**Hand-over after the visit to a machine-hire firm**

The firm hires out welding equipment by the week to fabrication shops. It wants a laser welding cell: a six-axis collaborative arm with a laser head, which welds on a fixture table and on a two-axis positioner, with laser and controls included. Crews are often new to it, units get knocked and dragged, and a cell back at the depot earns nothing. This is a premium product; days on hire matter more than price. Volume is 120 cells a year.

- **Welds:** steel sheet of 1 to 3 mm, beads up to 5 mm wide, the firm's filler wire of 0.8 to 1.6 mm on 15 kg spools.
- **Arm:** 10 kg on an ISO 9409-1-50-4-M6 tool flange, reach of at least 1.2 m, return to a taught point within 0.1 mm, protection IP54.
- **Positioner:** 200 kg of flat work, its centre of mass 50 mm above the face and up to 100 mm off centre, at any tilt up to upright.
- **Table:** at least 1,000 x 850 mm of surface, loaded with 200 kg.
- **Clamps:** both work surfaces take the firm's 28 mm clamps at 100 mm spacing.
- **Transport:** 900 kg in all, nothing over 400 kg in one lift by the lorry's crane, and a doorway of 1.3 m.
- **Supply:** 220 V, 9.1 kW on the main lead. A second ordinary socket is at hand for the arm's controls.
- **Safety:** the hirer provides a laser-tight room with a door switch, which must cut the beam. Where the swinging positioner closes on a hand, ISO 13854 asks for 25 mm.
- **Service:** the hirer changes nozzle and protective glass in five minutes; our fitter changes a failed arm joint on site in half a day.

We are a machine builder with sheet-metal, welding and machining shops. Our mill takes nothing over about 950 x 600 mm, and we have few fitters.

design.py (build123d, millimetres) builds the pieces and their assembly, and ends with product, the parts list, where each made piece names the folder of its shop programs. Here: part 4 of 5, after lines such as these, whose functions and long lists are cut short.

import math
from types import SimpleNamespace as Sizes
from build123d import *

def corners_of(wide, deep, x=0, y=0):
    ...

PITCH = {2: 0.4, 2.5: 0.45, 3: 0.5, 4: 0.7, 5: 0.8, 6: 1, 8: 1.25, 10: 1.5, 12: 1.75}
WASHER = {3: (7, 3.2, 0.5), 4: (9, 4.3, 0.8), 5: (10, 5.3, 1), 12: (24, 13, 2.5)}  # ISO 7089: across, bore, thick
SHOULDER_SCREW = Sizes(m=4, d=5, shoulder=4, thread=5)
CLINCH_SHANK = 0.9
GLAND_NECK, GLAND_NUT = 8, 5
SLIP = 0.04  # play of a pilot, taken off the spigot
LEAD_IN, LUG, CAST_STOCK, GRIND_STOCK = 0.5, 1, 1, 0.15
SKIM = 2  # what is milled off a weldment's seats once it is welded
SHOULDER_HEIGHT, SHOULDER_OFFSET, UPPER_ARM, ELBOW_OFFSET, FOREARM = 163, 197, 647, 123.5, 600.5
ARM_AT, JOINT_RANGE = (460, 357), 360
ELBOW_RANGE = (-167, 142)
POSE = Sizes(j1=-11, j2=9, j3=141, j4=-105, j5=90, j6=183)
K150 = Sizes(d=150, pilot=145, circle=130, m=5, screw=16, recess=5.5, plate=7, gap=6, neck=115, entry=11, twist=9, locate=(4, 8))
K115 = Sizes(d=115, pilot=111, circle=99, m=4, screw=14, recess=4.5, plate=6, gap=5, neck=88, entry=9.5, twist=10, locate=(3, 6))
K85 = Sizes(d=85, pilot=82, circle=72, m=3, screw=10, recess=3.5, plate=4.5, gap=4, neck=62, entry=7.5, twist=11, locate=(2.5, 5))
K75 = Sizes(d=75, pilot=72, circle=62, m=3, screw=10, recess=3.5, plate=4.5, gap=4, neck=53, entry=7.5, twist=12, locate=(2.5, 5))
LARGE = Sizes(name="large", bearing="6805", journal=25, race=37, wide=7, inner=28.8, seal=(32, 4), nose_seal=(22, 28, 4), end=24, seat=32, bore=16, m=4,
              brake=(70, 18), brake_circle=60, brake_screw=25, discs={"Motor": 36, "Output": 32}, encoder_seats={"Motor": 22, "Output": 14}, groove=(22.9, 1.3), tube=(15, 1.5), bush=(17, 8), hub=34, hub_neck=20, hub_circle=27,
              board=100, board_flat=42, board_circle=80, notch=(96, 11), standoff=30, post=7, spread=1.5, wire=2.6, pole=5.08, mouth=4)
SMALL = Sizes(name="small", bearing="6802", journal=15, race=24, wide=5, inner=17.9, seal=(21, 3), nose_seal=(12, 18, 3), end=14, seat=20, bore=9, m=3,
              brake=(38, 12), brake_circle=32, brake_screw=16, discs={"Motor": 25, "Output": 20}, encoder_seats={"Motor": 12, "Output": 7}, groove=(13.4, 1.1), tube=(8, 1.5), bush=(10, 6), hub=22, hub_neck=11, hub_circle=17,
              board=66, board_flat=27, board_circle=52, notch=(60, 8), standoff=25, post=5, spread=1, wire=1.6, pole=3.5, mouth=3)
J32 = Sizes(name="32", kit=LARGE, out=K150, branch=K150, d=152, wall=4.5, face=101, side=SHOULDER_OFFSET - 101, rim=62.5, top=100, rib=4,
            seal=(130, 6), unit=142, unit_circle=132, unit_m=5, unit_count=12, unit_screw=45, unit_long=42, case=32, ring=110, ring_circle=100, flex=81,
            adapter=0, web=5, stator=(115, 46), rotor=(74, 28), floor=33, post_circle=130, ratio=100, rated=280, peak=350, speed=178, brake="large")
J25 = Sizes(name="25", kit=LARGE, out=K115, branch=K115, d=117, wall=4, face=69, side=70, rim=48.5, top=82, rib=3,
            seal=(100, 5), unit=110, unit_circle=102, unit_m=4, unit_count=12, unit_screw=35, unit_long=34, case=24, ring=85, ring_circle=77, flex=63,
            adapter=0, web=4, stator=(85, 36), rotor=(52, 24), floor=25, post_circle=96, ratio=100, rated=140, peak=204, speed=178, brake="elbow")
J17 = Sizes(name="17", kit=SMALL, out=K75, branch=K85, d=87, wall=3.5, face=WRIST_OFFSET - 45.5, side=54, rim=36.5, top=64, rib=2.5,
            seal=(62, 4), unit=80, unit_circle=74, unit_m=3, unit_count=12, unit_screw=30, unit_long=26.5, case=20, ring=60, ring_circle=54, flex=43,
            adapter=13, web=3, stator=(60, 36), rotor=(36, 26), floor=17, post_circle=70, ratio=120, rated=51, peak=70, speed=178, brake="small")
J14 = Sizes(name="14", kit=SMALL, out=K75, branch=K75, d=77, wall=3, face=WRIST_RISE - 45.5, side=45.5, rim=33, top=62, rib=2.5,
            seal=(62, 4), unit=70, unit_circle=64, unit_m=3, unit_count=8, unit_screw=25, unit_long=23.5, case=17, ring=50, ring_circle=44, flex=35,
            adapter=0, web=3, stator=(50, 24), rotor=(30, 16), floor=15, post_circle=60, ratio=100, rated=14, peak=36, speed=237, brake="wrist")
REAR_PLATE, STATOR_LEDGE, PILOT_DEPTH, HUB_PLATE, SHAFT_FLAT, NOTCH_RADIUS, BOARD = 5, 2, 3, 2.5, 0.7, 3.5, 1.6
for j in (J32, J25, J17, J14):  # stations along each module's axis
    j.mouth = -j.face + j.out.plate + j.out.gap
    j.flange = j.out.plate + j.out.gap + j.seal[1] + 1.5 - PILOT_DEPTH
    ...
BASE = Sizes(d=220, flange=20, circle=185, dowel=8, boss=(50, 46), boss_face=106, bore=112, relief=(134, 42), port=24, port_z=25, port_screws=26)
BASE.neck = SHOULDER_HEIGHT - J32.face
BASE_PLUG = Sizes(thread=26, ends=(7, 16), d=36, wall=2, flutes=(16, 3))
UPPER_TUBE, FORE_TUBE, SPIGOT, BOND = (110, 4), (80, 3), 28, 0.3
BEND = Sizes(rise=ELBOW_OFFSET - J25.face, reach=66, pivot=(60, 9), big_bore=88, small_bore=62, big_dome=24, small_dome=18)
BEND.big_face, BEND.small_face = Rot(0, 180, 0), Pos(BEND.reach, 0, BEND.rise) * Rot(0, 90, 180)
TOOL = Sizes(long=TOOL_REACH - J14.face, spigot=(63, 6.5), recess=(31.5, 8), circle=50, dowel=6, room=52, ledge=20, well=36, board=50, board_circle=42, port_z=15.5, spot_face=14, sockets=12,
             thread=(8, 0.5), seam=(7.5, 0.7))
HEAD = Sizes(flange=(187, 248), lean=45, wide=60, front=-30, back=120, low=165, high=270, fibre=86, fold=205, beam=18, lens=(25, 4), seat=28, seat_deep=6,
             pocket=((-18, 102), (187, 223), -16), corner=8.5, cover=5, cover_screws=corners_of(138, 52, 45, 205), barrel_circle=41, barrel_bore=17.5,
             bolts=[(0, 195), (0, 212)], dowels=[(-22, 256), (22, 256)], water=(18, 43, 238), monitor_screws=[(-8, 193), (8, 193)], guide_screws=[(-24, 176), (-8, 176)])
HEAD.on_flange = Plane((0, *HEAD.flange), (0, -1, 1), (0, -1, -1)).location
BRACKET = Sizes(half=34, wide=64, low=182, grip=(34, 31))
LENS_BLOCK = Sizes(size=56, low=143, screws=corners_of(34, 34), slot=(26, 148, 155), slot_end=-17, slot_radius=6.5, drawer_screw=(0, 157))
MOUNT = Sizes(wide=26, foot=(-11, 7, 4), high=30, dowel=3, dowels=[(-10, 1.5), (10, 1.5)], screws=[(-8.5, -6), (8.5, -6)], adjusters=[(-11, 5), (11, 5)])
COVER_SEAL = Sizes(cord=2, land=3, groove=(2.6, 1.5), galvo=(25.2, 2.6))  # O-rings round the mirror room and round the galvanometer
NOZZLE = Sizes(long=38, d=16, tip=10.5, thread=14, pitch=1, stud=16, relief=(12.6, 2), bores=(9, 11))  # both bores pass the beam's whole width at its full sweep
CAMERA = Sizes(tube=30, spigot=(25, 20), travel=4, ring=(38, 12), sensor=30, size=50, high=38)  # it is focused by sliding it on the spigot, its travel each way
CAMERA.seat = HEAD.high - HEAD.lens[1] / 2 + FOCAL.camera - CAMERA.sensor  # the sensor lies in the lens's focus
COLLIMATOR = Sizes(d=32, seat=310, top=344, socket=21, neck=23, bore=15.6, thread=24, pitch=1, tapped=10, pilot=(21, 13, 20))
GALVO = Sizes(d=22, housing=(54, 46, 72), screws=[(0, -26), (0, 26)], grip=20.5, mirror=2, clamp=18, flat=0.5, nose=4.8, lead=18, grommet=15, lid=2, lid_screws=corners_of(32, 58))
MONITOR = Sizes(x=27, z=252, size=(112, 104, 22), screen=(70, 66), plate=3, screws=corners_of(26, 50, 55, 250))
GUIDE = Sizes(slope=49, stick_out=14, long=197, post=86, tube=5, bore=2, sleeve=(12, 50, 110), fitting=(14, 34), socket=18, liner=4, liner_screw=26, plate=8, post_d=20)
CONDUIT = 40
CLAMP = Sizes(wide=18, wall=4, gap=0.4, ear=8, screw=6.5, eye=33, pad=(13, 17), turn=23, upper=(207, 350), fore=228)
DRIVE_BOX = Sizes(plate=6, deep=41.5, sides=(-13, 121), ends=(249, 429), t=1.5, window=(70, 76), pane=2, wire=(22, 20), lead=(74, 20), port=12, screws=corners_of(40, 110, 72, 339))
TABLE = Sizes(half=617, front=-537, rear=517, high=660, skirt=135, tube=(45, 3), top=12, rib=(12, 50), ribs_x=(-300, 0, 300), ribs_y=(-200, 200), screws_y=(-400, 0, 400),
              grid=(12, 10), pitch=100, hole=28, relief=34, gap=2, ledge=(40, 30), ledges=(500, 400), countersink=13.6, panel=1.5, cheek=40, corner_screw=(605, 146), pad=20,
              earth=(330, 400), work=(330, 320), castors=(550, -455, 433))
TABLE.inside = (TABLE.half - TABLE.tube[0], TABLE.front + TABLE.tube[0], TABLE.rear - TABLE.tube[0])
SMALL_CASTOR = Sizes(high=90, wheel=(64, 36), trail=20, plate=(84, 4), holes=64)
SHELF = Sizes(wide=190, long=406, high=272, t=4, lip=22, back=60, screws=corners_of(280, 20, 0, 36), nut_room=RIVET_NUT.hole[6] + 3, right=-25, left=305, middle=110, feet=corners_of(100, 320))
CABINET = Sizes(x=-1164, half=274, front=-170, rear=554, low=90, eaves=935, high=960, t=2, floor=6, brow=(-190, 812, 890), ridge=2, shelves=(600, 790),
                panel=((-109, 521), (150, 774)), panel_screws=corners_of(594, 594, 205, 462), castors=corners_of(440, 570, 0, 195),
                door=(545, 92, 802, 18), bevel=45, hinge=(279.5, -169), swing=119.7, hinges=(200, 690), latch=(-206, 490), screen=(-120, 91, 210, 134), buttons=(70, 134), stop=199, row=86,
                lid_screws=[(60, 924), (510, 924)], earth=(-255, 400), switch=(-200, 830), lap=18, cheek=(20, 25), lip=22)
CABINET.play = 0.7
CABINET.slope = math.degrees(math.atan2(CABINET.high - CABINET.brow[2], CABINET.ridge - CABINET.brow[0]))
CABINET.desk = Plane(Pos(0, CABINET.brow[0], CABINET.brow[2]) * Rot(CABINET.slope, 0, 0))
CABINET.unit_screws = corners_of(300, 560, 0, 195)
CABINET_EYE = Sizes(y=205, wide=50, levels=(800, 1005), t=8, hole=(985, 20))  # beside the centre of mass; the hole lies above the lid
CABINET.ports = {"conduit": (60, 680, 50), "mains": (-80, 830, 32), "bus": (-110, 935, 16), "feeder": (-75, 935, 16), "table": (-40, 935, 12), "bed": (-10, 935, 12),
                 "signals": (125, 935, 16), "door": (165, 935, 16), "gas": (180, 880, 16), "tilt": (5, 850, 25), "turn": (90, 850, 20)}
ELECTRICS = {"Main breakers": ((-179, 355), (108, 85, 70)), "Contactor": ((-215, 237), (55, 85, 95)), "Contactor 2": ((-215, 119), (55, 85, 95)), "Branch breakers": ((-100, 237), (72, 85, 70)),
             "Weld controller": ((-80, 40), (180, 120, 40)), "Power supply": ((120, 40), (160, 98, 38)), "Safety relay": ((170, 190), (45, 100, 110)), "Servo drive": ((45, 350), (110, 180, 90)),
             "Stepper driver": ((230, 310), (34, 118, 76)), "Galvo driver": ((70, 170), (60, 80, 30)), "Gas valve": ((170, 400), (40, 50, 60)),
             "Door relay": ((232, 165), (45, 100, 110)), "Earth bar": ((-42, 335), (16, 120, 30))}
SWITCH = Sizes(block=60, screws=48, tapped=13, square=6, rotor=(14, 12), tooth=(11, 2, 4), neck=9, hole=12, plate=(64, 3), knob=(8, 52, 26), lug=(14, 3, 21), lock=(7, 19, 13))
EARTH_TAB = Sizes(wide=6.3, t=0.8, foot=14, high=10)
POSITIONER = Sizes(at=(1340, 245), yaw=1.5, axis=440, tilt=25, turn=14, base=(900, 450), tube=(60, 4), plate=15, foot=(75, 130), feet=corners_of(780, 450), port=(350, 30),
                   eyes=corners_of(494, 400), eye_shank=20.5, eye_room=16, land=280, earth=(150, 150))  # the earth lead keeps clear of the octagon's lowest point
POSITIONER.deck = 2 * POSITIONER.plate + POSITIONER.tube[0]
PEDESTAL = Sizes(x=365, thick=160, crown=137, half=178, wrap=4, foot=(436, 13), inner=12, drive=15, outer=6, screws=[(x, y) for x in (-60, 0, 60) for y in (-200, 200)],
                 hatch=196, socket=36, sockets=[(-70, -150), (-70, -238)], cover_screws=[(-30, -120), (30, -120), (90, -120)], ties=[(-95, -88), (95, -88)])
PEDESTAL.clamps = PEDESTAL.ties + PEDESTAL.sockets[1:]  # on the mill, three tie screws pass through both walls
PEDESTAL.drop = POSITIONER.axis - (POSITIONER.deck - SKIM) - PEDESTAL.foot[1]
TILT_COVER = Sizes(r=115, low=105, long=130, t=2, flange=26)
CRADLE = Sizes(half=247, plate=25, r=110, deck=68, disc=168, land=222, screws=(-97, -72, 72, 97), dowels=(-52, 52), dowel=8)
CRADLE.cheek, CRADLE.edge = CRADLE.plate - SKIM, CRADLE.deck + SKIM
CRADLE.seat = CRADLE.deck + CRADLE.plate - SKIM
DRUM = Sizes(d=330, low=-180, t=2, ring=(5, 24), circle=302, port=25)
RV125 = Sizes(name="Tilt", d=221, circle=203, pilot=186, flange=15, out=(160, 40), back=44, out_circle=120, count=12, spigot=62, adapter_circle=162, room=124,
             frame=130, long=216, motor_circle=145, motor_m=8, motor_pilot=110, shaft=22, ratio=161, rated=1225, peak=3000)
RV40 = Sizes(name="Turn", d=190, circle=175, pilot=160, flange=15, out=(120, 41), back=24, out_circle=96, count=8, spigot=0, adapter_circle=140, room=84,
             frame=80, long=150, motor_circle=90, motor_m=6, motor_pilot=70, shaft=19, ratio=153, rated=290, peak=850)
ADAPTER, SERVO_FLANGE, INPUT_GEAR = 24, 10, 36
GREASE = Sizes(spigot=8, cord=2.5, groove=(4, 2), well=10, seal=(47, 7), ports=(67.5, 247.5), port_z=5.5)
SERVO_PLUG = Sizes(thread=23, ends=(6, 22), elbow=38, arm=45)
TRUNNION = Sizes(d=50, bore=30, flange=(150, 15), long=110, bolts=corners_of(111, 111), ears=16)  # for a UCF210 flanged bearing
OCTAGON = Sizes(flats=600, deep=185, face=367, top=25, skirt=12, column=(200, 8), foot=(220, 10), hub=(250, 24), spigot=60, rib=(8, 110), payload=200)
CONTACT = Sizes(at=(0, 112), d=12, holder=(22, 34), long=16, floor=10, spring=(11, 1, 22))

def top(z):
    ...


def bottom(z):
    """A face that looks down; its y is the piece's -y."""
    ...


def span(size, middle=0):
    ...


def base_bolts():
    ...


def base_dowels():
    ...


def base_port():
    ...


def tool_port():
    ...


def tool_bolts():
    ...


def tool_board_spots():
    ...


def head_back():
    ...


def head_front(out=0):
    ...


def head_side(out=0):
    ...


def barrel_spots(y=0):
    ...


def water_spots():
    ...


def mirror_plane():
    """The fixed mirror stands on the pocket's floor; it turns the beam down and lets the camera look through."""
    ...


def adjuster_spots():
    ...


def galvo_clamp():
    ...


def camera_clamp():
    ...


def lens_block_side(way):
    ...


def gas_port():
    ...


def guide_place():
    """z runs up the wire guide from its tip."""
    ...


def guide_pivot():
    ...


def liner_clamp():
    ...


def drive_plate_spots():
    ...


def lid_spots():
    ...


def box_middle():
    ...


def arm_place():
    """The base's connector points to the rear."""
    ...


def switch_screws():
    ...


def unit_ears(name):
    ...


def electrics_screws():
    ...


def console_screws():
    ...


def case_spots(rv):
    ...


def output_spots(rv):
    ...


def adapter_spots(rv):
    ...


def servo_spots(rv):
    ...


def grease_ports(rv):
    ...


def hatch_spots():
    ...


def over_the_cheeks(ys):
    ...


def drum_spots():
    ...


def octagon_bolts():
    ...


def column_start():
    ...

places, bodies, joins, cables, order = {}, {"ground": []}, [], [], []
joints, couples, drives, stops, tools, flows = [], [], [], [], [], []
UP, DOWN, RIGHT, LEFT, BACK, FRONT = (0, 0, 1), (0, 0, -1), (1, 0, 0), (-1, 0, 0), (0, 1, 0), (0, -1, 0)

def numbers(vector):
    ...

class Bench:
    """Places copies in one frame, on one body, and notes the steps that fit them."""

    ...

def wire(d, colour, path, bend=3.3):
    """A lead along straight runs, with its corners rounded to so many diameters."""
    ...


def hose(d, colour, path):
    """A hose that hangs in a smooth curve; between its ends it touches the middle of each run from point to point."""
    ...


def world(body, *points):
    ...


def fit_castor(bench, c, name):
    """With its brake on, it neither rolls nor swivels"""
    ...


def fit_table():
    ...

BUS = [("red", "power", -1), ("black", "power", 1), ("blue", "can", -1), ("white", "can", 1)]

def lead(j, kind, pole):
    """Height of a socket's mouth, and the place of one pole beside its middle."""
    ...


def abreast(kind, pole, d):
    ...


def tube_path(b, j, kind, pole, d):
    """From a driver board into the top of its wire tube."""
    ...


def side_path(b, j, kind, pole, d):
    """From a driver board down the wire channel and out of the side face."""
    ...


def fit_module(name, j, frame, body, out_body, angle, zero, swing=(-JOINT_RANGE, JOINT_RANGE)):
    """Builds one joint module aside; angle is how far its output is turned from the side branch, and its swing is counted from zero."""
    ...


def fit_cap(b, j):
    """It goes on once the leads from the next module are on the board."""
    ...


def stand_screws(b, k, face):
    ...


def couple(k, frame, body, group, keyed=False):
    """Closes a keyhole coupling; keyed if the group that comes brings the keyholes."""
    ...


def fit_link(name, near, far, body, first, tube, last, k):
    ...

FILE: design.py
def fit_arm():
    base = Bench(arm_place() * Pos(0, 0, TABLE.high))
    joins.extend([pin, "Table top-1", "press"] for pin in base.screws("Dowel 8x20", top(-10), base_dowels()))
    base.put("Base")
    base.screws("Screw M10x50", top(BASE.flange), base_bolts())
    base.put("Base socket", base_port(), RIGHT)
    base.screws("Screw M3x8", base_port().offset(3), corners_of(BASE.port_screws, BASE.port_screws))
    base.put("Base plug", base_port(), RIGHT, 20)
    stand_screws(base, K150, Pos(0, 0, BASE.neck))
    output = lambda module, j, angle: module.frame * Rot(0, 0, angle) * Pos(0, 0, -j.face)

    j1 = fit_module("J1", J32, base.frame * Pos(0, 0, SHOULDER_HEIGHT) * Rot(0, 0, 90 + POSE.j1), "shoulder", "ground", -90 - POSE.j1, -POSE.j1)
    couple(K150, base.frame * Pos(0, 0, BASE.neck), "ground", "J1", keyed=True)
    j2 = fit_module("J2", J32, j1.frame * J32.side_face * Pos(0, 0, J32.face) * Rot(0, 0, 180 - POSE.j2), "upper arm", "shoulder", POSE.j2 - 180, POSE.j2)
    couple(K150, j1.frame * J32.side_face, "shoulder", "J2", keyed=True)
    elbow = j2.frame * Pos(UPPER_ARM, 0, 0) * Rot(0, 0, 180)
    fit_link("upper link", j2.frame * J32.side_face, elbow * J25.side_face, "upper arm", "Shoulder end", "Upper tube", "Elbow end", K150)
    j3 = fit_module("J3", J25, elbow, "upper arm", "forearm", -POSE.j3, POSE.j3, ELBOW_RANGE)
    couple(K115, elbow * J25.side_face, "upper arm", "J3")
    bend = Bench(output(j3, J25, -POSE.j3) * BEND.big_face, "forearm")
    g = bend.aside("bend")
    g.put("Forearm bend")
    stand_screws(g, K115, BEND.big_face)
    stand_screws(g, K85, BEND.small_face)
    couple(K115, bend.frame * BEND.big_face, "forearm", "bend")
    wrist = bend.frame * Pos(FOREARM, 0, BEND.rise) * Rot(0, 0, 180)
    fit_link("fore link", bend.frame * BEND.small_face, wrist * J17.side_face, "forearm", "Forearm end", "Forearm tube", "Forearm end", K85)
    j4 = fit_module("J4", J17, wrist, "forearm", "wrist 1", 180 + POSE.j4, -POSE.j4)
    couple(K85, wrist * J17.side_face, "forearm", "J4")
    j5 = fit_module("J5", J14, output(j4, J17, 180 + POSE.j4) * J14.side_face.inverse(), "wrist 1", "wrist 2", POSE.j5, -POSE.j5)
    couple(K75, j5.frame * J14.side_face, "wrist 1", "J5")
    j6 = fit_module("J6", J14, output(j5, J14, POSE.j5) * J14.side_face.inverse(), "wrist 2", "tool", POSE.j6, -POSE.j6)
    couple(K75, j6.frame * J14.side_face, "wrist 2", "J6")
    tool = Bench(output(j6, J14, POSE.j6) * Rot(180, 0, 0), "tool")
    g = tool.aside("tool end")
    end = g.put("Tool end")
    g.put("Tool socket", tool_port(), RIGHT)
    g.put("Tool board", bottom(TOOL.ledge), DOWN)
    g.screws("Button screw M3x6", bottom(TOOL.ledge - BOARD), tool_board_spots())
    stand_screws(g, K75, Rot(180, 0, 0))
    couple(K75, tool.frame * Rot(180, 0, 0), "tool", "tool end")
    for module, j in ((j1, J32), (j2, J32), (j3, J25), (j4, J17), (j5, J14), (j6, J14)):
        fit_cap(module, j)
    # The arm's rating. In this cell it carries only head and bracket, 5 kg of the 10: J2 then holds 200 N m at most, J3 83 and J5 11; with 5 kg more, 265, 118 and 16
    tools.append({"on": end, "at": numbers(tool.point(0, 0, TOOL.long)), "payload_kg": 10})

    for colour, kind, pole in BUS:
        thick, thin = (LARGE.wire, SMALL.wire) if kind == "power" else (1.2, 1.2)
        (a, c), (e, f) = abreast(kind, pole, thick), abreast(kind, pole, thin)
        wire(thick, colour, tube_path(j1, J32, kind, pole, thick) + base.path((c, a, BASE.neck + 6), (c, a, BASE.port_z + c), (BASE.boss_face - 14, a, BASE.port_z + c)))
        wire(thick, colour, tube_path(j2, J32, kind, pole, thick) + side_path(j1, J32, kind, pole, thick)[::-1])
        wire(thick, colour, side_path(j2, J32, kind, pole, thick) + side_path(j3, J25, kind, pole, thick)[::-1])
        through_bend = bend.path((f, e, -6), (f, e, BEND.rise - f), (BEND.reach, e, BEND.rise - f))
        wire(thin, colour, tube_path(j3, J25, kind, pole, thin) + through_bend + side_path(j4, J17, kind, pole, thin)[::-1])
        wire(thin, colour, tube_path(j4, J17, kind, pole, thin) + side_path(j5, J14, kind, pole, thin)[::-1])
        wire(thin, colour, tube_path(j5, J14, kind, pole, thin) + side_path(j6, J14, kind, pole, thin)[::-1])
        level, hand = TOOL.ledge - BOARD - 2.4, -1 if kind == "power" else 1  # the tool board's power terminal has its plus pole toward the tool socket
        wire(thin, colour, tube_path(j6, J14, kind, pole, thin) + tool.path((hand * e, f, -6), (hand * e, f, level), (hand * lead(J14, kind, pole)[1], math.copysign(TOOL.sockets, f), level)))
    wire(2.5, "grey", tool.path((K75.d / 2 - 10, 0, TOOL.port_z), (24, 0, TOOL.port_z), (16, 0, level), (TOOL.sockets, 0, level)))
    return base, j2.on(Rot(0, 90, CLAMP.turn)), bend.on(Pos(0, 0, BEND.rise) * Rot(0, 90, 90)), tool.on(Pos(0, 0, TOOL.long) * HEAD.on_flange.inverse())


def fit_head(b):
    flange = b.on(HEAD.on_flange)
    g = b.aside("bracket")
    bracket = g.put("Head bracket")
    pins = g.screws("Dowel 6x12", Plane(HEAD.on_flange * bottom(7).location), [(TOOL.circle / 2, 0)]) + g.screws("Dowel 6x12", Plane.XZ.offset(-HEAD.back - 7), HEAD.dowels)
    joins.extend([pin, bracket, "press"] for pin in pins)
    flange.put("Centring ring", Pos(0, 0, -TOOL.recess[1]))
    flange.step(["@bracket"], UP, 40)
    flange.screws("Screw M6x40", top(BRACKET.grip[0]), tool_bolts(), 110)
    g = b.aside("head")
    body = g.put("Head body")
    mount = g.on(mirror_plane().location)
    joins.extend([pin, body, "press"] for pin in mount.screws("Dowel 3x8", top(-5), MOUNT.dowels))
    mount.step([mount.add("Mirror mount"), mount.add("Fixed mirror")], UP, 60)
    mount.screws("Screw M3x10", top(MOUNT.foot[2]), MOUNT.screws)
    g.put("Set screw M5x5", Plane((0.5 - HEAD.wide / 2, *HEAD.water[1:]), FRONT, LEFT), LEFT, glue=body)  # plugs the cross hole, with thread sealant
    g.screws("Hose fitting", top(HEAD.high), water_spots())
    flows.append({"of": "water", "bar": 3, "bore": 2.5} | {end: numbers(b.point(*spot, HEAD.high + 14)) for end, spot in zip(("in", "out"), water_spots())})
    g.put("Cover seal", head_side(-COVER_SEAL.groove[1] / 2), RIGHT)
    g.put("Head cover", head_side(), RIGHT)
    g.screws("Screw M3x10", head_side(HEAD.cover), HEAD.cover_screws)
    g.screws("Sealing washer M4", head_side(HEAD.cover), adjuster_spots(), 20)
    g.screws("Button screw M4x6", head_side(HEAD.cover + WASHER[4][2]), adjuster_spots(), 20)
    galvo = g.on(head_side(HEAD.cover).location * Pos(HEAD.fibre, HEAD.fold))
    galvo.put(f"O-ring {GALVO.d}x{COVER_SEAL.cord}", Pos(0, 0, -COVER_SEAL.galvo[1] / 2), travel=20)
    unit = galvo.aside("galvanometer")
    unit.put("Galvo housing")
    motor = unit.step([unit.add("Galvanometer"), unit.on(body="mirror").add("Galvanometer mirror", Rot(0, 0, 45))], DOWN, 60)
    unit.put("Set screw M4x10", galvo_clamp().offset(GALVO.d / 2 - GALVO.flat + 10 - GALVO.housing[1] / 2), RIGHT)
    galvo.step(["@galvanometer"], UP, 70)
    galvo.screws("Screw M4x25", top(GALVO.grip), GALVO.screws, 80)
    galvo.put("Galvo lid", top(GALVO.housing[0]))
    galvo.put(f"Grommet {GALVO.grommet}x{GALVO.lid}", top(GALVO.housing[0]), travel=20)
    galvo.screws("Button screw M3x8", top(GALVO.housing[0] + GALVO.lid), GALVO.lid_screws, 20)
    galvo.on(Pos(0, 0, 10)).hinge("sweep", "tool", "mirror", [-0.5, 0.5])
    drives.append({"joint": "sweep", "by": motor, "rated": 0.02, "peak": 0.1, "speed": 600, "brake": False})
    for piece, lens, y in (("Camera tube", "Camera lens", 0), ("Collimator barrel", "Collimating lens", HEAD.fibre)):
        column = g.on(Pos(0, y, HEAD.high))
        column.put("Lens ring", Pos(0, 0, -(HEAD.seat_deep + HEAD.lens[1]) / 2), travel=30)
        column.put(lens, travel=30)
        column.put(piece, travel=30)
        column.screws("Screw M3x10", top(4), barrel_spots())
    g.put("Fibre socket", Pos(0, HEAD.fibre, COLLIMATOR.seat))
    camera = g.on(Pos(0, 0, CAMERA.seat))
    camera.step([camera.add("Camera"), camera.add("Camera back", Pos(0, 0, CAMERA.high))], UP, 30)
    camera.put("Set screw M4x6", camera_clamp().offset(-0.5 - SLIP / 2), BACK, 20)
    cell, squeezed = g.aside("lens block"), HEAD.seat_deep - HEAD.lens[1]
    cell.put("Lens block")
    cell.put("Focus lens", Pos(0, 0, HEAD.low - squeezed))
    cell.put("Lens ring", Pos(0, 0, HEAD.low - squeezed / 2))
    g.step(["@lens block"], DOWN, 30)
    g.put("Nozzle tube", way=DOWN)
    g.screws("Screw M4x40", bottom(LENS_BLOCK.low - 12), LENS_BLOCK.screws)
    g.put("Nozzle", way=DOWN)
    g.put("Hose fitting", gas_port(), LEFT)
    g.step([g.add("Window drawer"), g.add("Window", Pos(0, 0, LENS_BLOCK.low + 3))], RIGHT, 70)
    g.screws("Screw M4x16", lens_block_side(1).offset(10), [LENS_BLOCK.drawer_screw])
    display = g.aside("monitor")
    display.put("Monitor plate", head_front())
    face = head_front(MONITOR.plate).location
    display.step([display.add("Monitor", face), display.add("Monitor screen", face * Pos(MONITOR.x + 4, MONITOR.z + 3, MONITOR.size[2] - 2))], FRONT, 30)
    display.screws("Screw M4x10", Plane((0, HEAD.front, 0), LEFT, BACK), [(-x, z) for x, z in MONITOR.screws])
    g.step(["@monitor"], FRONT, 40)
    g.screws("Screw M4x10", head_front(MONITOR.plate), HEAD.monitor_screws)
    x, z = guide_pivot()
    post = Pos(x, 0, z) * Rot(-90, 0, GUIDE.slope)
    guide = g.aside("wire guide")
    guide.put("Guide post", post)
    along = guide.on(guide_place())
    sleeve = along.put("Guide sleeve", travel=80)
    fitting = along.on(Pos(0, 0, GUIDE.long - GUIDE.socket) * Rot(0, 0, 90))
    fitting.put("Liner fitting", solder=along.put("Guide tube", travel=140, solder=sleeve))  # silver solder
    fitting.put("Set screw M3x5", liner_clamp(), RIGHT, 20)
    guide.on(post).put("Set screw M4x6", Pos(0, 0, 12 - SLIP / 2))
    guide.put("Guide bracket", head_front(), FRONT)
    guide.screws("Screw M5x16", head_front(GUIDE.plate), [(x, z)])
    g.step(["@wire guide"], LEFT, 120)
    g.screws("Screw M4x14", head_front(GUIDE.plate), HEAD.guide_screws)
    b.step(["@head"], FRONT, 40)
    b.screws("Screw M6x40", head_back().offset(BRACKET.grip[1]), HEAD.bolts, 100)
    mouth = COLLIMATOR.top + COLLIMATOR.socket + 4
    for x, y in water_spots():  # water, gas and signals leave the conduit's mouth
        wire(4, "white", b.path((x, y, HEAD.high + 16), (x, y, HEAD.high + 28), (x / 3, HEAD.fibre - 19, HEAD.high + 56), (x / 3, HEAD.fibre - 16, mouth)))
    gas, y = gas_port().origin, HEAD.fibre - 3
    wire(4, "white", b.path((-16, y, mouth), (-19, y, HEAD.high + 40), (-34, y, HEAD.high + 10), (-34, y, gas.Z), (-62, 40, gas.Z), (-62, 0, gas.Z), (gas.X - 16, 0, gas.Z)))
    end = HEAD.wide / 2 + HEAD.cover + GALVO.housing[0]
    for y in span(3.2, HEAD.fibre):  # the galvanometer's coil and its position sensor
        wire(3, "white", b.path((16, y, mouth), (20, y, COLLIMATOR.top), (20, y, HEAD.high + 14), (40, y, HEAD.high + 6), (end + 13, y, HEAD.fold + 44), (end + 13, y, HEAD.fold), (end - 12, y, HEAD.fold)))
    wire(3, "white", b.path((12, CAMERA.size / 2, CAMERA.seat + 22), (12, 38, CAMERA.seat + 22), (12, 30, HEAD.high + 50), (40, 10, HEAD.high + 22), (40, HEAD.front - MONITOR.plate, HEAD.high + 22)))
    wire(3, "white", b.path((13, HEAD.fibre - 11, mouth), (16, HEAD.fibre - 13, HEAD.high + 50), (48, 40, HEAD.high + 22), (48, HEAD.front - MONITOR.plate, HEAD.high + 22)))
    wire(3, "white", b.path((0, CAMERA.size / 2, CAMERA.seat + 10), (0, 38, CAMERA.seat + 10), (0, 44, HEAD.high + 66), (0, HEAD.fibre - 19, HEAD.high + 66), (0, HEAD.fibre - 17, mouth)))
    wire(15, "yellow", b.path((0, HEAD.fibre, mouth + 20), (0, HEAD.fibre, COLLIMATOR.top)))  # the fibre's plug


def fit_clamp(b, piece):
    r = (FORE_TUBE if piece == "Forearm clamp" else UPPER_TUBE)[0] / 2
    tube = "Forearm tube-1" if piece == "Forearm clamp" else "Upper tube-1"
    halves = [b, b.on(Rot(180, 0, 0))]
    for half in halves:
        half.put(piece, way=BACK, travel=r + 5, clamp=tube)
    for half in halves:
        half.screws("Screw M3x16", Plane((0, CLAMP.ear, 0), LEFT, BACK), [(way * (r + CLAMP.screw), -CLAMP.wide / 4) for way in (-1, 1)], 80)

def fit_dress(upper, fore, head):
    for z, piece in zip(CLAMP.upper, ("Pad clamp", "Eye clamp")):
        fit_clamp(upper.on(Pos(0, 0, z)), piece)
    fit_clamp(fore.on(Pos(0, 0, CLAMP.fore)), "Forearm clamp")
    b, t = upper.on(Plane.YZ.offset(UPPER_TUBE[0] / 2 + CLAMP.pad[0]).location), DRIVE_BOX.t
    b.put("Drive plate", travel=20)
    b = b.on(Pos(0, 0, DRIVE_BOX.plate))
    b.screws("Screw M4x12", top(0), drive_plate_spots(), 20)
    b.put("Drive box", travel=20)
    y0, y1 = DRIVE_BOX.ends
    for (x, z), y in ((DRIVE_BOX.wire, y0), (DRIVE_BOX.wire, y1 - t), (DRIVE_BOX.lead, y0)):  # two glands take the feed force from the liner's ends
        b.on(Plane((x, y, z), RIGHT, FRONT).location).gland(DRIVE_BOX.port, t)
    b.put("Wire drive", top(t))
    b.screws("Screw M4x12", top(t + 5), DRIVE_BOX.screws)
    b.screws("Standoff M3x40", top(t), lid_spots())
    lid = b.on(Pos(0, 0, DRIVE_BOX.deep)).aside("drive lid")
    lid.put("Drive window", Pos(*box_middle(), -DRIVE_BOX.pane), DOWN, glue=lid.put("Drive lid"))
    b.step(["@drive lid"], UP, 20)
    b.screws("Button screw M3x6", top(DRIVE_BOX.deep + t), lid_spots(), 20)
    px, pz, _ = CABINET.ports["conduit"]
    px, mouth = px + CABINET.x, COLLIMATOR.top + COLLIMATOR.socket
    through_eye = lambda link, tube, at: link.path(*((-tube[0] / 2 - CLAMP.eye, 0, z) for z in span(100, at)))
    rise = world("ground", (px, 455, pz), (px, 530, pz), (px, 660, pz), (px, 750, 590), (px, 750, 460), (-1090, 720, 260), (-950, 700, 130), (-700, 690, 130), (-250, 665, 130), (110, 610, 330), (148, 572, 620))
    hose(CONDUIT, "#3a3a3c", rise + world("upper arm", (148, 545, 850), (167, 420, 960), (171, 360, 1030)) + through_eye(upper, UPPER_TUBE, CLAMP.upper[1])
         + world("upper arm", (122, 314, 1315), (87, 332, 1432), (122, 292, 1543)) + world("forearm", (219, 244, 1594), (320, 226, 1583), (389, 197, 1514), (396, 159, 1420))
         + through_eye(fore, FORE_TUBE, CLAMP.fore) + world("forearm", (278, 36, 1156), (225, 86, 1061)) + world("wrist 1", (153, 174, 1037), (66, 226, 1089), (1, 208, 1180))
         + world("tool", (-19, 122, 1252), (18, 14, 1268), (71, -101, 1251), (114, -190, 1216)) + head.path((0, HEAD.fibre, mouth + 60), (0, HEAD.fibre, mouth)))
    # The wire's liner leaves the conduit for the wire drive, joins it again over the elbow and leaves it for the guide; none of these bends is tighter than the spool
    to_drive = lambda x, z: world("ground", (129, 591, 475), (148, 572, 620)) + world("upper arm", (225, 535, 755), (300, 485, 880)) + b.path(*((x, y, z) for y in (160, 290, 298)))
    x, z = DRIVE_BOX.wire
    hose(GUIDE.liner, "white", to_drive(x, z))
    hose(GUIDE.liner, "white", b.path(*((x, y, z) for y in (332, 404, 470))) + world("upper arm", (335, 389, 1368), (337, 426, 1516))
         + world("forearm", (344, 337, 1640), (353, 185, 1649), (356, 81, 1537), (352, 100, 1385), (346, 115, 1330)))
    hose(GUIDE.liner, "white", world("tool", (0, 68, 1260), (18, 14, 1268), (18, -94, 1228), (-20, -180, 1137), (-75, -247, 1029)) + head.on(guide_place()).path((0, 0, GUIDE.long + 75), (0, 0, GUIDE.long)))
    x, z = DRIVE_BOX.lead
    for level in span(2, z):  # the stepper's two coils
        hose(1.8, "#3a3a3c", to_drive(x, level)[:-1] + b.path((x, 300, level)))


# ---------------------------------------------------------------- laser cabinet
def fit_cabinet():
    c, t = CABINET, CABINET.t
    home = Bench(Pos(c.x, 0))
    b = home.aside("cabinet")
    floor = b.put("Cabinet floor", Pos(0, 0, c.low))
    walls = []
    for way, x, face in ((-1, -c.half, top(t)), (1, c.half - t, bottom(0))):
        nuts = [(m, face, [(y, -way * z) for y, z in spots]) for m, spots in ((5, c.panel_screws), (4, console_screws()))]
        walls.append(b.clinched("Cabinet wall", Plane.YZ.offset(x).location, (way, 0, 0), 60, nuts, [floor]))
    for piece, z, nuts in (("Source shelf", c.shelves[0], {5: c.unit_screws}), ("Electrics shelf", c.shelves[1], electrics_screws())):
        b.clinched(piece, Pos(0, 0, z), FRONT, 750, [(m, bottom(-t), [(x, -y) for x, y in spots]) for m, spots in nuts.items()], walls)
    back = b.put("Cabinet back", Plane.XZ.offset(-c.rear), BACK, weld=[floor, *walls])
    for way, wall in zip((-1, 1), walls):
        b.put("Cabinet eye", Plane.YZ.offset(way * c.half - (way < 0) * CABINET_EYE.t), (way, 0, 0), weld=wall)
    strike = b.put("Strike", Pos(t - c.half, c.front - t, c.latch[1] + 35), FRONT, weld=walls[0])
    for z in c.hinges:
        b.put("Hinge pin", Pos(*c.hinge, z), RIGHT, weld=walls[1])

    def tab(bench, sheet):
        bench.put("Earth tab", travel=20, weld=sheet)
        return bench.path((0, 0, EARTH_TAB.high), (0, 0, 40))

    def strap(cover, *between):
        """Bonds a cover to the walls with 6 mm2"""
        wire(4.5, "green", [*between, *wall_tabs[cover][::-1]])

    inside = lambda way, x, y, z: Plane((way * x, y, z), UP, (-way, 0, 0)).location
    spots = {"lid": (1, 480, 850), "console": (1, -90, 830), "door": (1, -110, 520), -1: (-1, -110, 700), 1: (1, -110, 700)}
    wall_tabs = {cover: tab(b.on(inside(way, c.half - t, y, z)), walls[way > 0]) for cover, (way, y, z) in spots.items()}
    b.put("Condenser seal", Pos(0, c.rear - t, c.low + c.floor) * Plane.XZ.location, FRONT, 750, glue=back)
    for x, y in c.castors:
        fit_castor(b.on(Pos(x, y)), SMALL_CASTOR, "Cabinet")
    on_the_back = lambda x, z: b.on(Plane((x, c.rear, z), LEFT, BACK).location)
    for x, z, m in c.ports.values():
        on_the_back(x, z).gland(m, t)
    switch = on_the_back(*c.switch)
    turning = switch.on(body="main switch")
    case, rotor = switch.step([switch.add("Main switch", Pos(0, 0, -t)), turning.add("Switch rotor", Pos(0, 0, -t))], DOWN, 40)
    lug, knob = switch.step([switch.add("Switch plate"), turning.add("Switch knob")], UP, 40)
    switch.hinge("main switch", "ground", "main switch", [-90, 0], holds_by=[rotor, case])  # by its own detent
    stops.extend({"joint": "main switch", "at": at, "between": pair} for at, pair in ((-90, [knob, lug]), (0, [rotor, case])))
    switch.screws("Button screw M4x16", top(SWITCH.plate[1]), switch_screws())
    for piece, z, plate, screw in (("Chiller", c.low + c.floor, 4, "Screw M6x10"), ("Laser source", c.shelves[0], 3, "Button screw M5x8")):
        b.put(piece, Pos(0, 0, z), FRONT, 750)
        for spots, way in ((c.unit_screws[::2], FRONT), (c.unit_screws[1:2], LEFT), (c.unit_screws[3:], RIGHT)):
            b.screws(screw, top(z + plate), spots, 110)
            b.via(way, 500)
    for name, (at, _) in ELECTRICS.items():
        unit = b.on(Pos(*at, c.shelves[1]))
        unit.put(name.removesuffix(" 2"), travel=200)
        unit.screws("Button screw M4x6", top(2), unit_ears(name), 20)
    earth = b.on(Pos(*c.earth, c.shelves[1]) * Rot(0, 0, -90))
    earth.put("Cable lug M5", travel=200)
    earth.screws("Button screw M5x8", top(LUG), [(0, 0)], 200)
    g = b.aside("lid")
    lid = g.put("Cabinet lid")
    strap("lid", *tab(g.on(bottom(c.high - t).location * Pos(215, -480)), lid))
    for way in (-1, 1):
        face = Plane((way * (2 * t + c.play - c.half), 0, 0), (0, way, 0), (way, 0, 0))
        joins.extend([nut, lid, "press"] for nut in g.screws("Clinch nut M4", face, [(way * y, z) for y, z in c.lid_screws], 10))
    b.step(["@lid"], UP, 60)
    desk = b.aside("console")
    sheet = desk.put("Console")
    for way in (-1, 1):  # outside corner welds, ground flush
        desk.put("Console cheek", Plane.YZ.offset(way * (c.half + c.play) - (way < 0) * t), (way, 0, 0), weld=sheet)
    desk = desk.on(c.desk.location)
    strap("console", *tab(desk.on(bottom(-t).location * Pos(225, -25)), sheet))
    panel, glass = desk.step([desk.add("Touch panel", Pos(*c.screen[:2])), desk.add("Touch screen", Pos(*c.screen[:2], 3))], UP, 60)
    joins.append([glass, panel, "glue"])
    desk.put("Panel clamp", Pos(*c.screen[:2], -t), DOWN, clamp=panel)
    for piece, x in (*(("Push button", x) for x in c.buttons), ("Stop button", c.stop)):
        desk.put(piece, Pos(x, c.row))
        desk.put("Button nut", Pos(x, c.row, -t), DOWN, 45)
    b.step(["@console"], UP, 150)

    def on_both_sides(screw, out, spots):
        for way in (-1, 1):
            b.screws(screw, Plane((way * (c.half + out), 0, 0), (0, way, 0), (way, 0, 0)), [(way * y, z) for y, z in spots])

    head = CLINCH_SHANK + SHOULDER_SCREW.shoulder - t
    on_both_sides("Shoulder screw", head, console_screws())
    on_both_sides("Shoulder screw", head - c.play - t, c.lid_screws)
    door = b.on(Plane((0, c.brow[0], 0), LEFT, BACK).location, "door").aside("door")
    leaf = door.put("Door")
    for z in c.hinges:
        Bench(home.frame, "door", door.steps).put("Hinge socket", Pos(*c.hinge, z + 33), RIGHT, weld=leaf)
    slack = home.path((190, -148, 420), (232, -110, 420))
    strap("door", *tab(door.on(Pos(-190, 520, TABLE.panel)), leaf), *slack)
    lock = door.on(Pos(-c.latch[0], c.latch[1] + 35))
    turning = lock.on(body="latch")
    plate, handle = lock.step([lock.add("Latch plate"), turning.add("Latch handle")], DOWN, 40)
    lock.screws("Button screw M4x6", top(TABLE.panel), [(0, -35), (0, -75)])
    b.on(Pos(*c.hinge)).step(["@door"], UP, 26, 90)
    turning = Bench(lock.frame, "latch", b.steps)
    cam = turning.put("Latch cam", travel=150)
    b.via(LEFT, 200)
    turning.screws("Button screw M5x10", top(23), [(0, 0)], 150)
    b.via(LEFT, 200)
    for way in (-1, 1):
        g = b.aside(f"service panel {way}")
        sheet = g.put("Service panel", Plane.YZ.offset(way * c.half - (way < 0) * TABLE.panel))
        strap(way, *tab(g.on(inside(way, c.half, -50, 700)), sheet))
        b.step([f"@service panel {way}"], (way, 0, 0), 60)
    on_both_sides("Button screw M5x6", TABLE.panel, c.panel_screws)
    lock.hinge("latch", "door", "latch", [0, 90], holds_by=[handle, plate])  # by its own friction spring
    home.on(Pos(*c.hinge, c.hinges[0] + 40)).hinge("door", "ground", "door", [0, c.swing], after={"latch": 90}, lifts_off=True)
    ends = (("door", 0, [leaf, strike]), ("door", c.swing, [handle, "Front cheek-1"]), ("latch", 0, [cam, plate]), ("latch", 90, [cam, plate]))
    stops.extend({"joint": joint, "at": at, "between": pair} for joint, at, pair in ends)
    home.step(["@cabinet"], LEFT, 200)
    return wire_cabinet(home, earth)


def wire_cabinet(home, earth):
    """Earth, power, outside and signal leads each run at a level of their own under the lid"""
    c = CABINET
    ground, power, outside, signal, behind, source = 906, 922, 935, 944, c.rear - 24, c.shelves[0] + 60

    def terminal(name, dx, dy, level):
        (x, y), (_, _, high) = ELECTRICS[name]
        return home.path((x + dx, y + dy, c.shelves[1] + high), (x + dx, y + dy, level))

    def link(d, colour, level, start, end):
        wire(d, colour, terminal(*start, level) + terminal(*end, level)[::-1])

    def down_the_back(d, colour, level, start, x, z, *onward):
        wire(d, colour, terminal(*start, level) + home.path((x, behind, level), (x, behind, z), *onward))

    def port(name, start=c.rear - 60):
        x, z, _ = c.ports[name]
        return home.path((x, start, z), (x, c.rear + 90, z))

    (x, z), poles = c.switch, c.rear - c.t - SWITCH.block
    cord = c.ports["mains"][0]
    wire(17, "black", home.path((x, poles, z), (x, poles - 62, z)) + port("mains", poles - 62) + home.path((cord, c.rear + 90, 9), (cord - 100, c.rear + 500, 9)))
    # The mains earth goes to the earth bar, and from there by a lead each to the cabinet and to the four mains loads; table and positioner take its last two ways
    (bar_x, bar_y), (_, bar_long, _) = ELECTRICS["Earth bar"]
    ways = [("Earth bar", 0, 16 * k) for k in range(-3, 4)]
    wire(6.5, "green", home.path((x + 22, poles, z - 18), (x + 22, poles - 27, z - 18), (bar_x, poles - 27, z - 18), (bar_x, bar_y + bar_long / 2, z - 18)))
    link(3, "green", ground, ways[0], ("Power supply", -70, 24))
    link(4, "green", ground, ways[1], ("Servo drive", -35, -45))
    wire(6.5, "green", terminal(*ways[2], ground - 20) + home.path((-120, 440, ground - 20)) + earth.path((-40, 0, ground - 20 - c.shelves[1]), (-40, 0, 3.5), (-15, 0, 3.5)))
    down_the_back(4, "green", ground, ways[3], -256, 220, (-256, 220, 220), (-145, 220, 220))
    down_the_back(4.5, "green", ground, ways[4], -108, source, (-108, 455, source))
    for pole, colour in ((-9, "brown"), (9, "blue")):
        middle = poles + SWITCH.block / 2
        wire(6.5, colour, home.path((x + pole, middle, z + SWITCH.block / 2), (x + pole, middle, power - 20)) + terminal("Main breakers", pole - 36, 30, power - 20)[::-1])
        link(6.5, colour, power, ("Main breakers", pole - 36, -30), ("Contactor", pole, 30))
        link(6.5, colour, power, ("Contactor", pole, -30), ("Contactor 2", pole, 30))
        link(6.5, colour, power, ("Contactor 2", pole, -30), ("Branch breakers", pole, -30))
    link(7, "black", signal + 7, ("Main breakers", 36, -30), ("Power supply", -70, 38))
    link(10, "black", power, ("Branch breakers", 18, 30), ("Servo drive", -35, -60))
    down_the_back(13, "black", power, ("Branch breakers", -18, 30), -140, source, (-140, 455, source))
    down_the_back(10, "black", power, ("Main breakers", 0, -30), -245, 240, (-245, 220, 240), (-145, 220, 240))  # the chiller, ahead of the contactors
    for start, end in ((("Contactor", 22, 0), ("Safety relay", -10, 5)), (("Contactor 2", 22, 0), ("Safety relay", -10, -8)), (("Servo drive", 40, -70), ("Door relay", -10, 22)),
                       (("Safety relay", 12, -15), ("Door relay", -10, 5)), (("Power supply", 72, 10), ("Door relay", 0, -40)), (("Weld controller", 80, 10), ("Door relay", -10, -25)),
                       (("Power supply", -60, 0), ("Weld controller", 80, 0)), (("Power supply", 50, 30), ("Safety relay", 0, -35)),
                       (("Power supply", 72, 30), ("Stepper driver", 6, -45)), (("Power supply", -40, 30), ("Galvo driver", 10, -30)),
                       (("Weld controller", 80, 20), ("Safety relay", -10, -20)), (("Weld controller", 80, 35), ("Galvo driver", -20, -30)), (("Weld controller", 80, 50), ("Stepper driver", -6, -30)),
                       (("Weld controller", 68, 50), ("Gas valve", 0, -12)), (("Weld controller", 56, 50), ("Servo drive", -10, -70))):
        link(4, "grey", signal, start, end)
    down_the_back(4, "grey", signal, ("Weld controller", -45, 50), -122, source, (-122, 455, source))
    down_the_back(4, "grey", signal, ("Door relay", -10, 38), 150, source, (150, 455, source))  # the source's two interlock channels
    down_the_back(4, "grey", signal, ("Weld controller", -60, 50), -158, 560, (-100, 60, 560), (-100, 60, c.low + c.floor + 300))  # the chiller's flow alarm
    console = home.on(c.desk.location)
    for (x, y, deep), to in (((*c.screen[:2], 32), ("Weld controller", -50, -40, 852)), ((c.buttons[0], c.row, 32), ("Weld controller", 50, -40, 852)),
                             ((c.buttons[1], c.row, 32), ("Weld controller", 75, -40, 852)), ((c.stop, c.row, 40), ("Safety relay", 12, -40, power))):
        ahead = home.path((x + 10, 110, c.shelves[1] + 60), (x, 115, power)) if to[0] == "Safety relay" else []
        wire(4, "grey", console.path((x, y, -deep), (x, y, -deep - 24)) + ahead + terminal(*to)[::-1])
    for x in (95, 125):  # cooling water
        wire(10, "blue", home.path((x, 210, c.low + c.floor + 190), (x, 210, 550), (x, behind, 550), (x, behind, c.shelves[0] + 40), (x, 455, c.shelves[0] + 40)))
    x, z, _ = c.ports["conduit"]  # gas, the head's leads and its cooling water join the fibre in the conduit
    down_the_back(6, "blue", power - 10, ("Gas valve", -8, 12), x + 12, z + CONDUIT / 2)
    for beside, start in ((6, ("Stepper driver", 0, 45)), (0, ("Power supply", -10, 30)), (-6, ("Galvo driver", 0, 30)), (-12, ("Weld controller", 25, 50))):
        down_the_back(5, "grey", outside, start, x + beside, z + CONDUIT / 2)
    for beside in span(12):
        wire(6, "blue", home.path((x + beside, 80, c.low + c.floor + 300), (x + beside, 80, 550), (x + beside, behind, 550), (x + beside, behind, z - CONDUIT / 2)))
    wire(6, "blue", terminal("Gas valve", 10, 12, c.ports["gas"][1]) + port("gas"))
    ends = {"signals": ("Safety relay", -10, 35), "bus": ("Weld controller", -30, 50), "feeder": ("Weld controller", 5, 50), "table": ways[5], "bed": ways[6],
            "door": ("Door relay", 10, 38)}
    (_, y), (_, deep, _) = ELECTRICS["Servo drive"]
    return {name: terminal(*end, outside) + port(name) for name, end in ends.items()} | {name: port(name, y + deep / 2) for name in ("tilt", "turn")}


# ---------------------------------------------------------------- positioner
def fit_pedestal(b, inner):
    x = PEDESTAL.x - PEDESTAL.thick / 2
    foot = b.put("Pedestal foot", Pos(PEDESTAL.x, 0, -PEDESTAL.drop - PEDESTAL.foot[1]))
    walls = [b.put(piece, Plane.YZ.offset(at), weld=foot) for piece, at in ((inner, x), ("Outer wall", x + PEDESTAL.thick - PEDESTAL.outer))]
    b.put("Pedestal wrap", Plane.YZ.offset(x), travel=500, weld=walls)
    for spot in PEDESTAL.sockets:
        port = b.on(Plane.YZ.offset(x + PEDESTAL.thick).location * Pos(*spot))
        if inner == "Idler wall":  # both servo leads plug in on the side toward the cabinet
            port.put("Servo socket", travel=30)
            port.put("Gland nut M32", Pos(0, 0, -PEDESTAL.outer), DOWN, 20)
            port.via((-spot[0], -spot[1], 0), math.hypot(*spot))
            port.via(UP, 60)
            port.put("Servo plug", travel=30)
        else:
            port.put("Blind grommet", Pos(0, 0, -PEDESTAL.outer))
    b.put(f"Grommet {POSITIONER.port[1]}x{PEDESTAL.foot[1]}", Pos(POSITIONER.port[0], 0, -PEDESTAL.drop) * Rot(180, 0, 0), DOWN, 30)


def fit_gear_unit(b, rv, out, swing):
    """Reducer, adapter and servo of one positioner axis; b is the fixed side and out the driven one."""
    name, axis = rv.name, rv.name.lower()
    spin, face = b.on(body=f"{axis} rotor"), -rv.back - ADAPTER
    _, output, gear = b.step([b.add(f"{name} cycloidal case"), out.add(f"{name} cycloidal output"), spin.add(f"{name} input gear")], UP, 90)
    b.screws("Screw M8x25", top(rv.flange), case_spots(rv))
    g = b.aside(f"{axis} adapter")
    adapter = g.put(f"{name} servo adapter")
    g.put("Input seal", Pos(0, 0, -rv.back - GREASE.well - GREASE.seal[1]), press=adapter)
    g.put(f"O-ring {rv.room - 2 * GREASE.groove[1]}x{GREASE.cord}", Pos(0, 0, GREASE.spigot / 2 - rv.back), travel=20)
    for port in grease_ports(rv):
        g.on(port.offset(-0.2).location).put("Set screw M6x6", travel=20, glue=adapter)  # with thread sealant
    b.step([f"@{axis} adapter"], DOWN, 200)
    b.screws("Screw M8x25", bottom(face + 9), adapter_spots(rv))
    motor = b.step([b.add(f"{name} servo"), spin.add(f"{name} servo shaft")], DOWN, 200)
    joins.append([gear, motor[1], "press"])  # it is keyed, and its own end bolt draws it on
    b.screws(f"Screw M{rv.motor_m}x25", bottom(face - SERVO_FLANGE), servo_spots(rv))
    b.hinge(axis, b.body, out.body, swing)
    b.hinge(f"{axis} rotor", b.body, spin.body)
    couples.append({"follows": spin.body, "drive": axis, "ratio": rv.ratio, "between": [gear, output], "unit": True})
    drives.append({"joint": axis, "by": motor, "rated": rv.rated, "peak": rv.peak, "speed": 70, "brake": True})


def fit_positioner():
    p, (size, _), (long, deep) = POSITIONER, POSITIONER.tube, POSITIONER.base
    floor = Bench(Pos(*p.at) * Rot(0, 0, p.yaw))
    b = floor.aside("bed")
    level = Pos(0, 0, p.plate + size / 2)
    beams = [b.put("Base beam", level * Rot(0, 0, a) * Pos(0, (size - deep) / 2)) for a in (0, 180)]
    ties = [b.put("Base tie", level * Rot(0, 0, a) * Pos(0, (size - long) / 2), travel=80, weld=beams) for a in (90, 270)]
    b.put("Bed plate", Pos(0, 0, p.plate + size), weld=beams + ties)
    for x, y in p.feet:
        b.put("Anchor foot", Pos(x, y) * Rot(0, 0, 180 * (y > 0)), DOWN, weld=beams[y > 0])
    earth = b.earth(top(p.deck), p.earth)
    floor.step(["@bed"], UP, 100)

    axis = floor.on(Pos(0, 0, p.axis))
    b = axis.aside("swing")
    fit_pedestal(b, "Drive wall")
    inside, outside = span(PEDESTAL.thick, PEDESTAL.x)
    inward = lambda x: Plane((x, 0, 0), FRONT, LEFT)
    cradle = b.on(Rot(p.tilt, 0, 0), "cradle")
    fit_gear_unit(b.on(inward(inside + SKIM).location), RV125, cradle.on(inward(inside + SKIM).location), [p.tilt - 90, p.tilt + 90])
    g, cheek_x = cradle.aside("cradle"), CRADLE.half - CRADLE.cheek
    g.put("Cradle deck", Pos(0, 0, CRADLE.deck))
    for angle in (0, 180):
        end = g.on(Rot(0, 0, angle))
        side = end.aside(f"cheek {angle}")
        cheek = side.put("Cradle cheek", Plane((cheek_x, 0, 0), FRONT, RIGHT))
        joins.extend([pin, cheek, "press"] for pin in side.screws("Dowel 8x20", top(CRADLE.edge - 10), [p for p in over_the_cheeks(CRADLE.dowels) if p[0] > 0]))
        end.step([f"@cheek {angle}"], DOWN, 30)
        end.screws("Screw M10x40", top(CRADLE.deck + CRADLE.plate), [p for p in over_the_cheeks(CRADLE.screws) if p[0] > 0])
    cradle.step(["@cradle"], LEFT, 40)
    far = cradle.on(Rot(0, 0, 180))
    trunnion = far.put("Trunnion", Plane.YZ.offset(CRADLE.half), RIGHT)
    for end in (cradle, far):
        end.screws("Screw M10x40", inward(cheek_x), output_spots(RV125))
    idler = b.on(Rot(0, 0, 180))
    g, seat = idler.aside("idler pedestal"), Plane.YZ.offset(inside + PEDESTAL.inner)
    fit_pedestal(g, "Idler wall")
    _, race = g.step([g.add("Idler housing", seat), g.on(body="cradle").add("Idler ring", seat)], RIGHT, 200)
    joins.append([race, trunnion, "press"])  # it slides on, and its own two set screws lock it
    g.screws("Washer M12", seat.offset(TRUNNION.ears), TRUNNION.bolts)
    g.screws("Screw M12x30", seat.offset(TRUNNION.ears + WASHER[12][2]), TRUNNION.bolts)
    idler.step(["@idler pedestal"], RIGHT, 120)
    seat = cradle.on(Pos(0, 0, CRADLE.seat))
    table = cradle.on(Rot(0, 0, p.turn), "octagon")
    fit_gear_unit(seat, RV40, seat.on(Rot(0, 0, p.turn), "octagon"), [-p.turn - JOINT_RANGE, JOINT_RANGE - p.turn])
    contact = seat.on(Pos(*CONTACT.at, SKIM))
    contact.put("Contact holder")
    contact.put("Cable lug M6", bottom(-CRADLE.plate), DOWN)
    contact.screws("Screw M6x35", bottom(-CRADLE.plate - LUG), [(0, 0)])
    contact.put("Contact spring", Pos(0, 0, CONTACT.floor))
    contact.put("Work contact", Pos(0, 0, RV40.out[1] - SKIM))
    g = cradle.aside("drum")
    drum = g.put("Drum")
    g.put("Drum floor", Pos(0, 0, DRUM.low), DOWN, weld=drum)
    g.put("Drum ring", Pos(0, 0, CRADLE.deck - DRUM.ring[0]), weld=drum)
    g.put(f"Grommet {DRUM.port}x{DRUM.t}", inward(DRUM.t + 0.25 - DRUM.d / 2), LEFT)
    cradle.step(["@drum"], DOWN, 220)
    seat.screws("Screw M5x30", top(SKIM), drum_spots())
    hub = CRADLE.seat + RV40.out[1]
    table.put("Table hub", Pos(0, 0, hub))
    table.screws("Screw M10x25", top(hub + OCTAGON.hub[1] - 11), output_spots(RV40))
    axis.step(["@swing"], UP, 100)
    floor.screws("Button screw M10x25", top(p.axis - PEDESTAL.drop), [(way * PEDESTAL.x + x, y) for way in (-1, 1) for x, y in PEDESTAL.screws])
    floor.screws("Eyebolt", top(p.deck), p.eyes, 20)

    table = Bench(table.frame, "octagon")
    g, under = table.aside("octagon"), OCTAGON.face - OCTAGON.top
    plate = g.put("Octagon top", Pos(0, 0, under))
    tools.append({"on": plate, "at": numbers(table.point(0, 0, OCTAGON.face)), "payload_kg": OCTAGON.payload})
    column = g.put("Column", way=DOWN, weld=plate)
    ribs = [g.put("Octagon rib", Pos(0, 0, under) * Rot(0, 0, a) * Plane.XZ.location, DOWN, 200, weld=[plate, column]) for a in range(0, 360, 90)]
    for k in range(8):
        at = Rot(0, 0, 45 * k) * Plane.YZ.offset(OCTAGON.flats / 2).location * Pos(0, (under + OCTAGON.face - OCTAGON.deep) / 2)
        g.on(at).put("Octagon skirt", weld=[plate] + ([ribs[k // 2]] if k % 2 == 0 else []) + ([f"Octagon skirt-{k}"] if k else []))
    g.put("Column foot", Pos(0, 0, column_start() - OCTAGON.foot[1]), DOWN, weld=column)
    table.step(["@octagon"], UP, 60)
    table.screws("Screw M12x30", top(column_start()), octagon_bolts(), 240)
    hood = axis.on(Plane.YZ.offset(outside).location)
    g = hood.aside("hood")
    g.put("Tilt hood", way=BACK, travel=240, weld=g.put("Hood end"))
    hood.step(["@hood"], UP, 120)
    hood.screws("Button screw M5x8", top(TILT_COVER.t), PEDESTAL.cover_screws)
    lid = axis.on(Rot(0, 0, 180) * Plane.YZ.offset(outside).location)
    lid.put("Hatch")
    lid.screws("Button screw M5x8", top(TILT_COVER.t), hatch_spots())

    x, ground, under_bed = p.port[0], 7 - p.axis, 40 - p.axis
    (y, turn_z), (_, tilt_z) = ((-y, z) for y, z in PEDESTAL.sockets)
    pins, plug = PEDESTAL.outer + GLAND_NECK - outside, -outside - SERVO_PLUG.elbow
    wire(13, "grey", axis.path((400, 0, -RV125.frame / 2), (400, 0, -110), (x, 0, -200), (x, 0, under_bed), (3 - x, 0, under_bed), (3 - x, 0, -305), (3 - x, y, tilt_z), (pins, y, tilt_z)))
    wire(10, "grey", cradle.path((-RV40.frame / 2, 0, 3), (-CRADLE.half, 0, 3)) + axis.path((-400, -1.5, 3), (-400, 0, -70), (-375, y, turn_z), (pins, y, turn_z)))
    tilt, turn = (axis.path((plug, y + SERVO_PLUG.arm, z), (plug, far, z), (plug, far, ground), (plug - 100, far + 200, ground)) for z, far in ((tilt_z, 180), (turn_z, 220)))
    work = cradle.path((-18, CONTACT.at[1], CRADLE.deck - 4), (-50, CONTACT.at[1], CRADLE.deck - 8), (-90, 60, -5), (-110, 0, -5), (-CRADLE.half, 0, -5))
    work += axis.path((-380, 2, -4.5), (-380, -10, -105), (-x - 7, 0, -280), (-x - 7, 0, ground), (-200, 330, ground))
    return tilt, turn, work, earth + floor.path((p.earth[0], deep / 2 + 25, p.deck + 3.5), (p.earth[0], deep / 2 + 25, 7), (p.earth[0], 330, 7))


def lay_cables(box, back, feeder, table_earth, table_work, base, ports, tilt, turn, work, bed_earth):
    """The leads between the three units run under and behind them"""
    floor = lambda *points: world("ground", *((x, y, 7) for x, y in points))
    down = lambda path: path + floor(tuple(path[-1][1])[:2])
    drop = lambda name, y: down(ports[name]) + floor((-800, y))
    skirt = TABLE.skirt - 12

    def to_box(k):
        y, under = back + 45 + 14 * k, skirt - SHELF.high
        return box.path((-300, y, under), (-60, y, under), (-60, y, 25 + 25 * k), (-60, back, 25 + 25 * k))

    wire(8, "grey", drop("bus", 705) + floor((220, 440)) + to_box(0))
    wire(8, "grey", drop("signals", 690) + floor((240, 460)) + to_box(1))
    wire(8, "black", floor((-200, 1000), (300, 500)) + to_box(2))
    wire(10, "black", base.path((BASE.boss_face + BASE_PLUG.ends[1] + BASE_PLUG.wall, 0, BASE.port_z), (190, 0, BASE.port_z), (190, 80, skirt - TABLE.high)) + to_box(3))
    wire(4, "green", table_earth + world("ground", (*tuple(table_earth[-1][1])[:2], skirt)) + to_box(4))
    wire(4, "green", drop("bed", 820) + floor((700, 820)) + bed_earth[::-1])
    wire(4, "green", drop("table", 720) + floor((200, 300)) + down(table_work)[::-1])
    wire(4, "green", work + floor((700, 775), (300, 775), (270, 480)) + down(table_work)[::-1])
    wire(8, "grey", down(ports["door"]) + floor((-1100, 1050)))  # to the switch on the laser room's door
    wire(GUIDE.liner, "#3a3a3c", feeder.path((0, 190, 200), (0, 355, 200), (0, 355, -125), (0, -350, -125)) + world("ground", (-345, 670, 130)), 39)
    wire(8, "grey", drop("feeder", 670) + down(feeder.path((50, 190, 40), (50, 235, 40)))[::-1])
    wire(13, "grey", drop("tilt", 805) + floor((600, 805)) + tilt[::-1])
    wire(10, "grey", drop("turn", 790) + floor((630, 790)) + turn[::-1])


SEAM = [(-10.17, -10.8, 11.45, 3.95, -20.31, 7.04), (-15.22, -12.95, 15.55, 7.44, -23.62, 11.16), (-19.76, -15.26, 20.01, 11.24, -26.5, 15.04),
        (-23.82, -17.72, 24.81, 15.27, -28.98, 18.67), (-27.45, -20.34, 29.95, 19.48, -31.12, 22.06), (-30.71, -23.13, 35.43, 23.87, -32.95, 25.24)]


def arm_pose(*angles):
    return {f"J{k}": angle for k, angle in enumerate(angles, 1)}


def fit_cell():
    table = fit_table()
    base, upper, fore, head = fit_arm()
    fit_head(head)
    fit_dress(upper, fore, head)
    lay_cables(*table, base, fit_cabinet(), *fit_positioner())


# ================================================================ pieces
ORANGE, BLUE, WHITE, DARK, IRON = "#dc8a16 paint", "#23235f paint", "#e2e2e0 paint", "#3e3e40 plastic", "#6c6c6c steel"
CHARCOAL = "#404042 paint"
ALUMINIUM, CAST, MILD, SHEET, BRASS = "aluminium 6061-T6", "aluminium A356", "mild steel S235", "steel DC01", "brass C360"
MODULES, COUPLINGS = (J32, J25, J17, J14), (K150, K115, K85, K75)


def made(material, finish, *names):
    return {name: {"folder": name.lower().replace(" ", "_"), "material": material, "finish": finish} for name in names}


def bought(name, finish, grams, material="steel C45", threads=None):
    return {"bought": name, "finish": finish, "material": material, "grams": grams} | ({"threads": threads} if threads else {})


def threads(plane, spots, m, depth, male=False, pitch=None):
    return [{"male": male, "d": m, "pitch": pitch or PITCH[m], "from": numbers(plane.from_local_coords((x, y, 0))), "to": numbers(plane.from_local_coords((x, y, -depth)))} for x, y in spots]

def made_pieces():
    sized = lambda *names: [f"{name} {j.name}" for name in names for j in MODULES]
    pieces = (
        made(CAST, ORANGE, *sized("Housing"), "Forearm bend")
        | made(ALUMINIUM, ORANGE, "Shoulder end", "Elbow end", "Forearm end", "Upper tube", "Forearm tube")
        | made(ALUMINIUM, "black anodised aluminium", *sized("Output flange"))
        | made(ALUMINIUM, CHARCOAL, "Base", "Tool end", "Pad clamp", "Eye clamp", "Forearm clamp", "Drive plate")
        | made(ALUMINIUM, "aluminium", *sized("Front plate", "Rear plate"), "Output adapter", "Tube hub large", "Tube hub small", "Heat bridge", "Head bracket", "Centring ring", "Head body", "Head cover", "Galvo housing", "Galvo lid",
               "Collimator barrel", "Camera tube", "Lens block", "Nozzle tube", "Monitor plate", "Guide bracket", "Guide post", "Tilt servo adapter", "Turn servo adapter")
        | made("PC-ABS", DARK, *sized("Cap"))
        | made("PA12", DARK, *(f"Cover ring {k.d}" for k in COUPLINGS))
        | made("foam", "black rubber", *sized("Cap gasket"), "Condenser seal")
        | made("rubber EPDM", "black rubber", *(f"Band {k.d}" for k in COUPLINGS))
        | made("alloy steel 42CrMo4", "steel", *sized("Rotor shaft"))
        | made("stainless steel 304", "stainless steel", *sized("Wire tube"), "Guide tube", "Contact spring")
        | made("copper", "copper", "Nozzle")
        | made(BRASS, "brass", "Guide sleeve", "Liner fitting", "Work contact", "Contact holder")
        | made("acrylic", "#d8d2b8 plastic", "Drive window")
        | made(SHEET, "#38383a paint", "Drive box")
        | made(SHEET, "#c40a0a paint", "Drive lid")
        | made(MILD, BLUE, "Long rail", "Side rail", "Leg", "Shelf post", "Long rib", "Cross rib", "Arm pad", "Ledge", "Table eye", "Castor pad", "Shelf", "Pendant clevis", "Pendant boom", "Pendant post", "Pendant tray")
        | made(SHEET, BLUE, "Left panel", "Right panel", "Rear panel", "Console", "Console cheek", "Door")
        | made(SHEET, WHITE, "Front panel", "Front cheek", "Cabinet wall", "Service panel", "Cabinet lid", "Cabinet back", "Source shelf", "Electrics shelf", "Strike", "Tilt hood", "Hood end", "Hatch", "Drum", "Drum floor")
        | made(MILD, WHITE, "Cabinet floor", "Cabinet eye", "Base beam", "Base tie", "Anchor foot", "Bed plate", "Pedestal foot", "Drive wall", "Idler wall", "Outer wall", "Pedestal wrap", "Cradle deck", "Cradle cheek", "Drum ring")
        | made(MILD, IRON, "Table top", "Octagon top", "Octagon skirt", "Octagon rib", "Column", "Column foot")
        | made("steel C45", "blackened steel", "Trunnion")
        | made("steel C45", "steel", "Table hub")
    )
    pieces["Nozzle"]["threads"] = threads(top(NOZZLE.long + NOZZLE.stud), [(0, 0)], NOZZLE.thread, NOZZLE.stud - NOZZLE.relief[1], True, NOZZLE.pitch)
    pieces["Nozzle tube"]["threads"] = threads(bottom(NOZZLE.long), [(0, 0)], NOZZLE.thread, NOZZLE.stud + 2, pitch=NOZZLE.pitch)
    return pieces
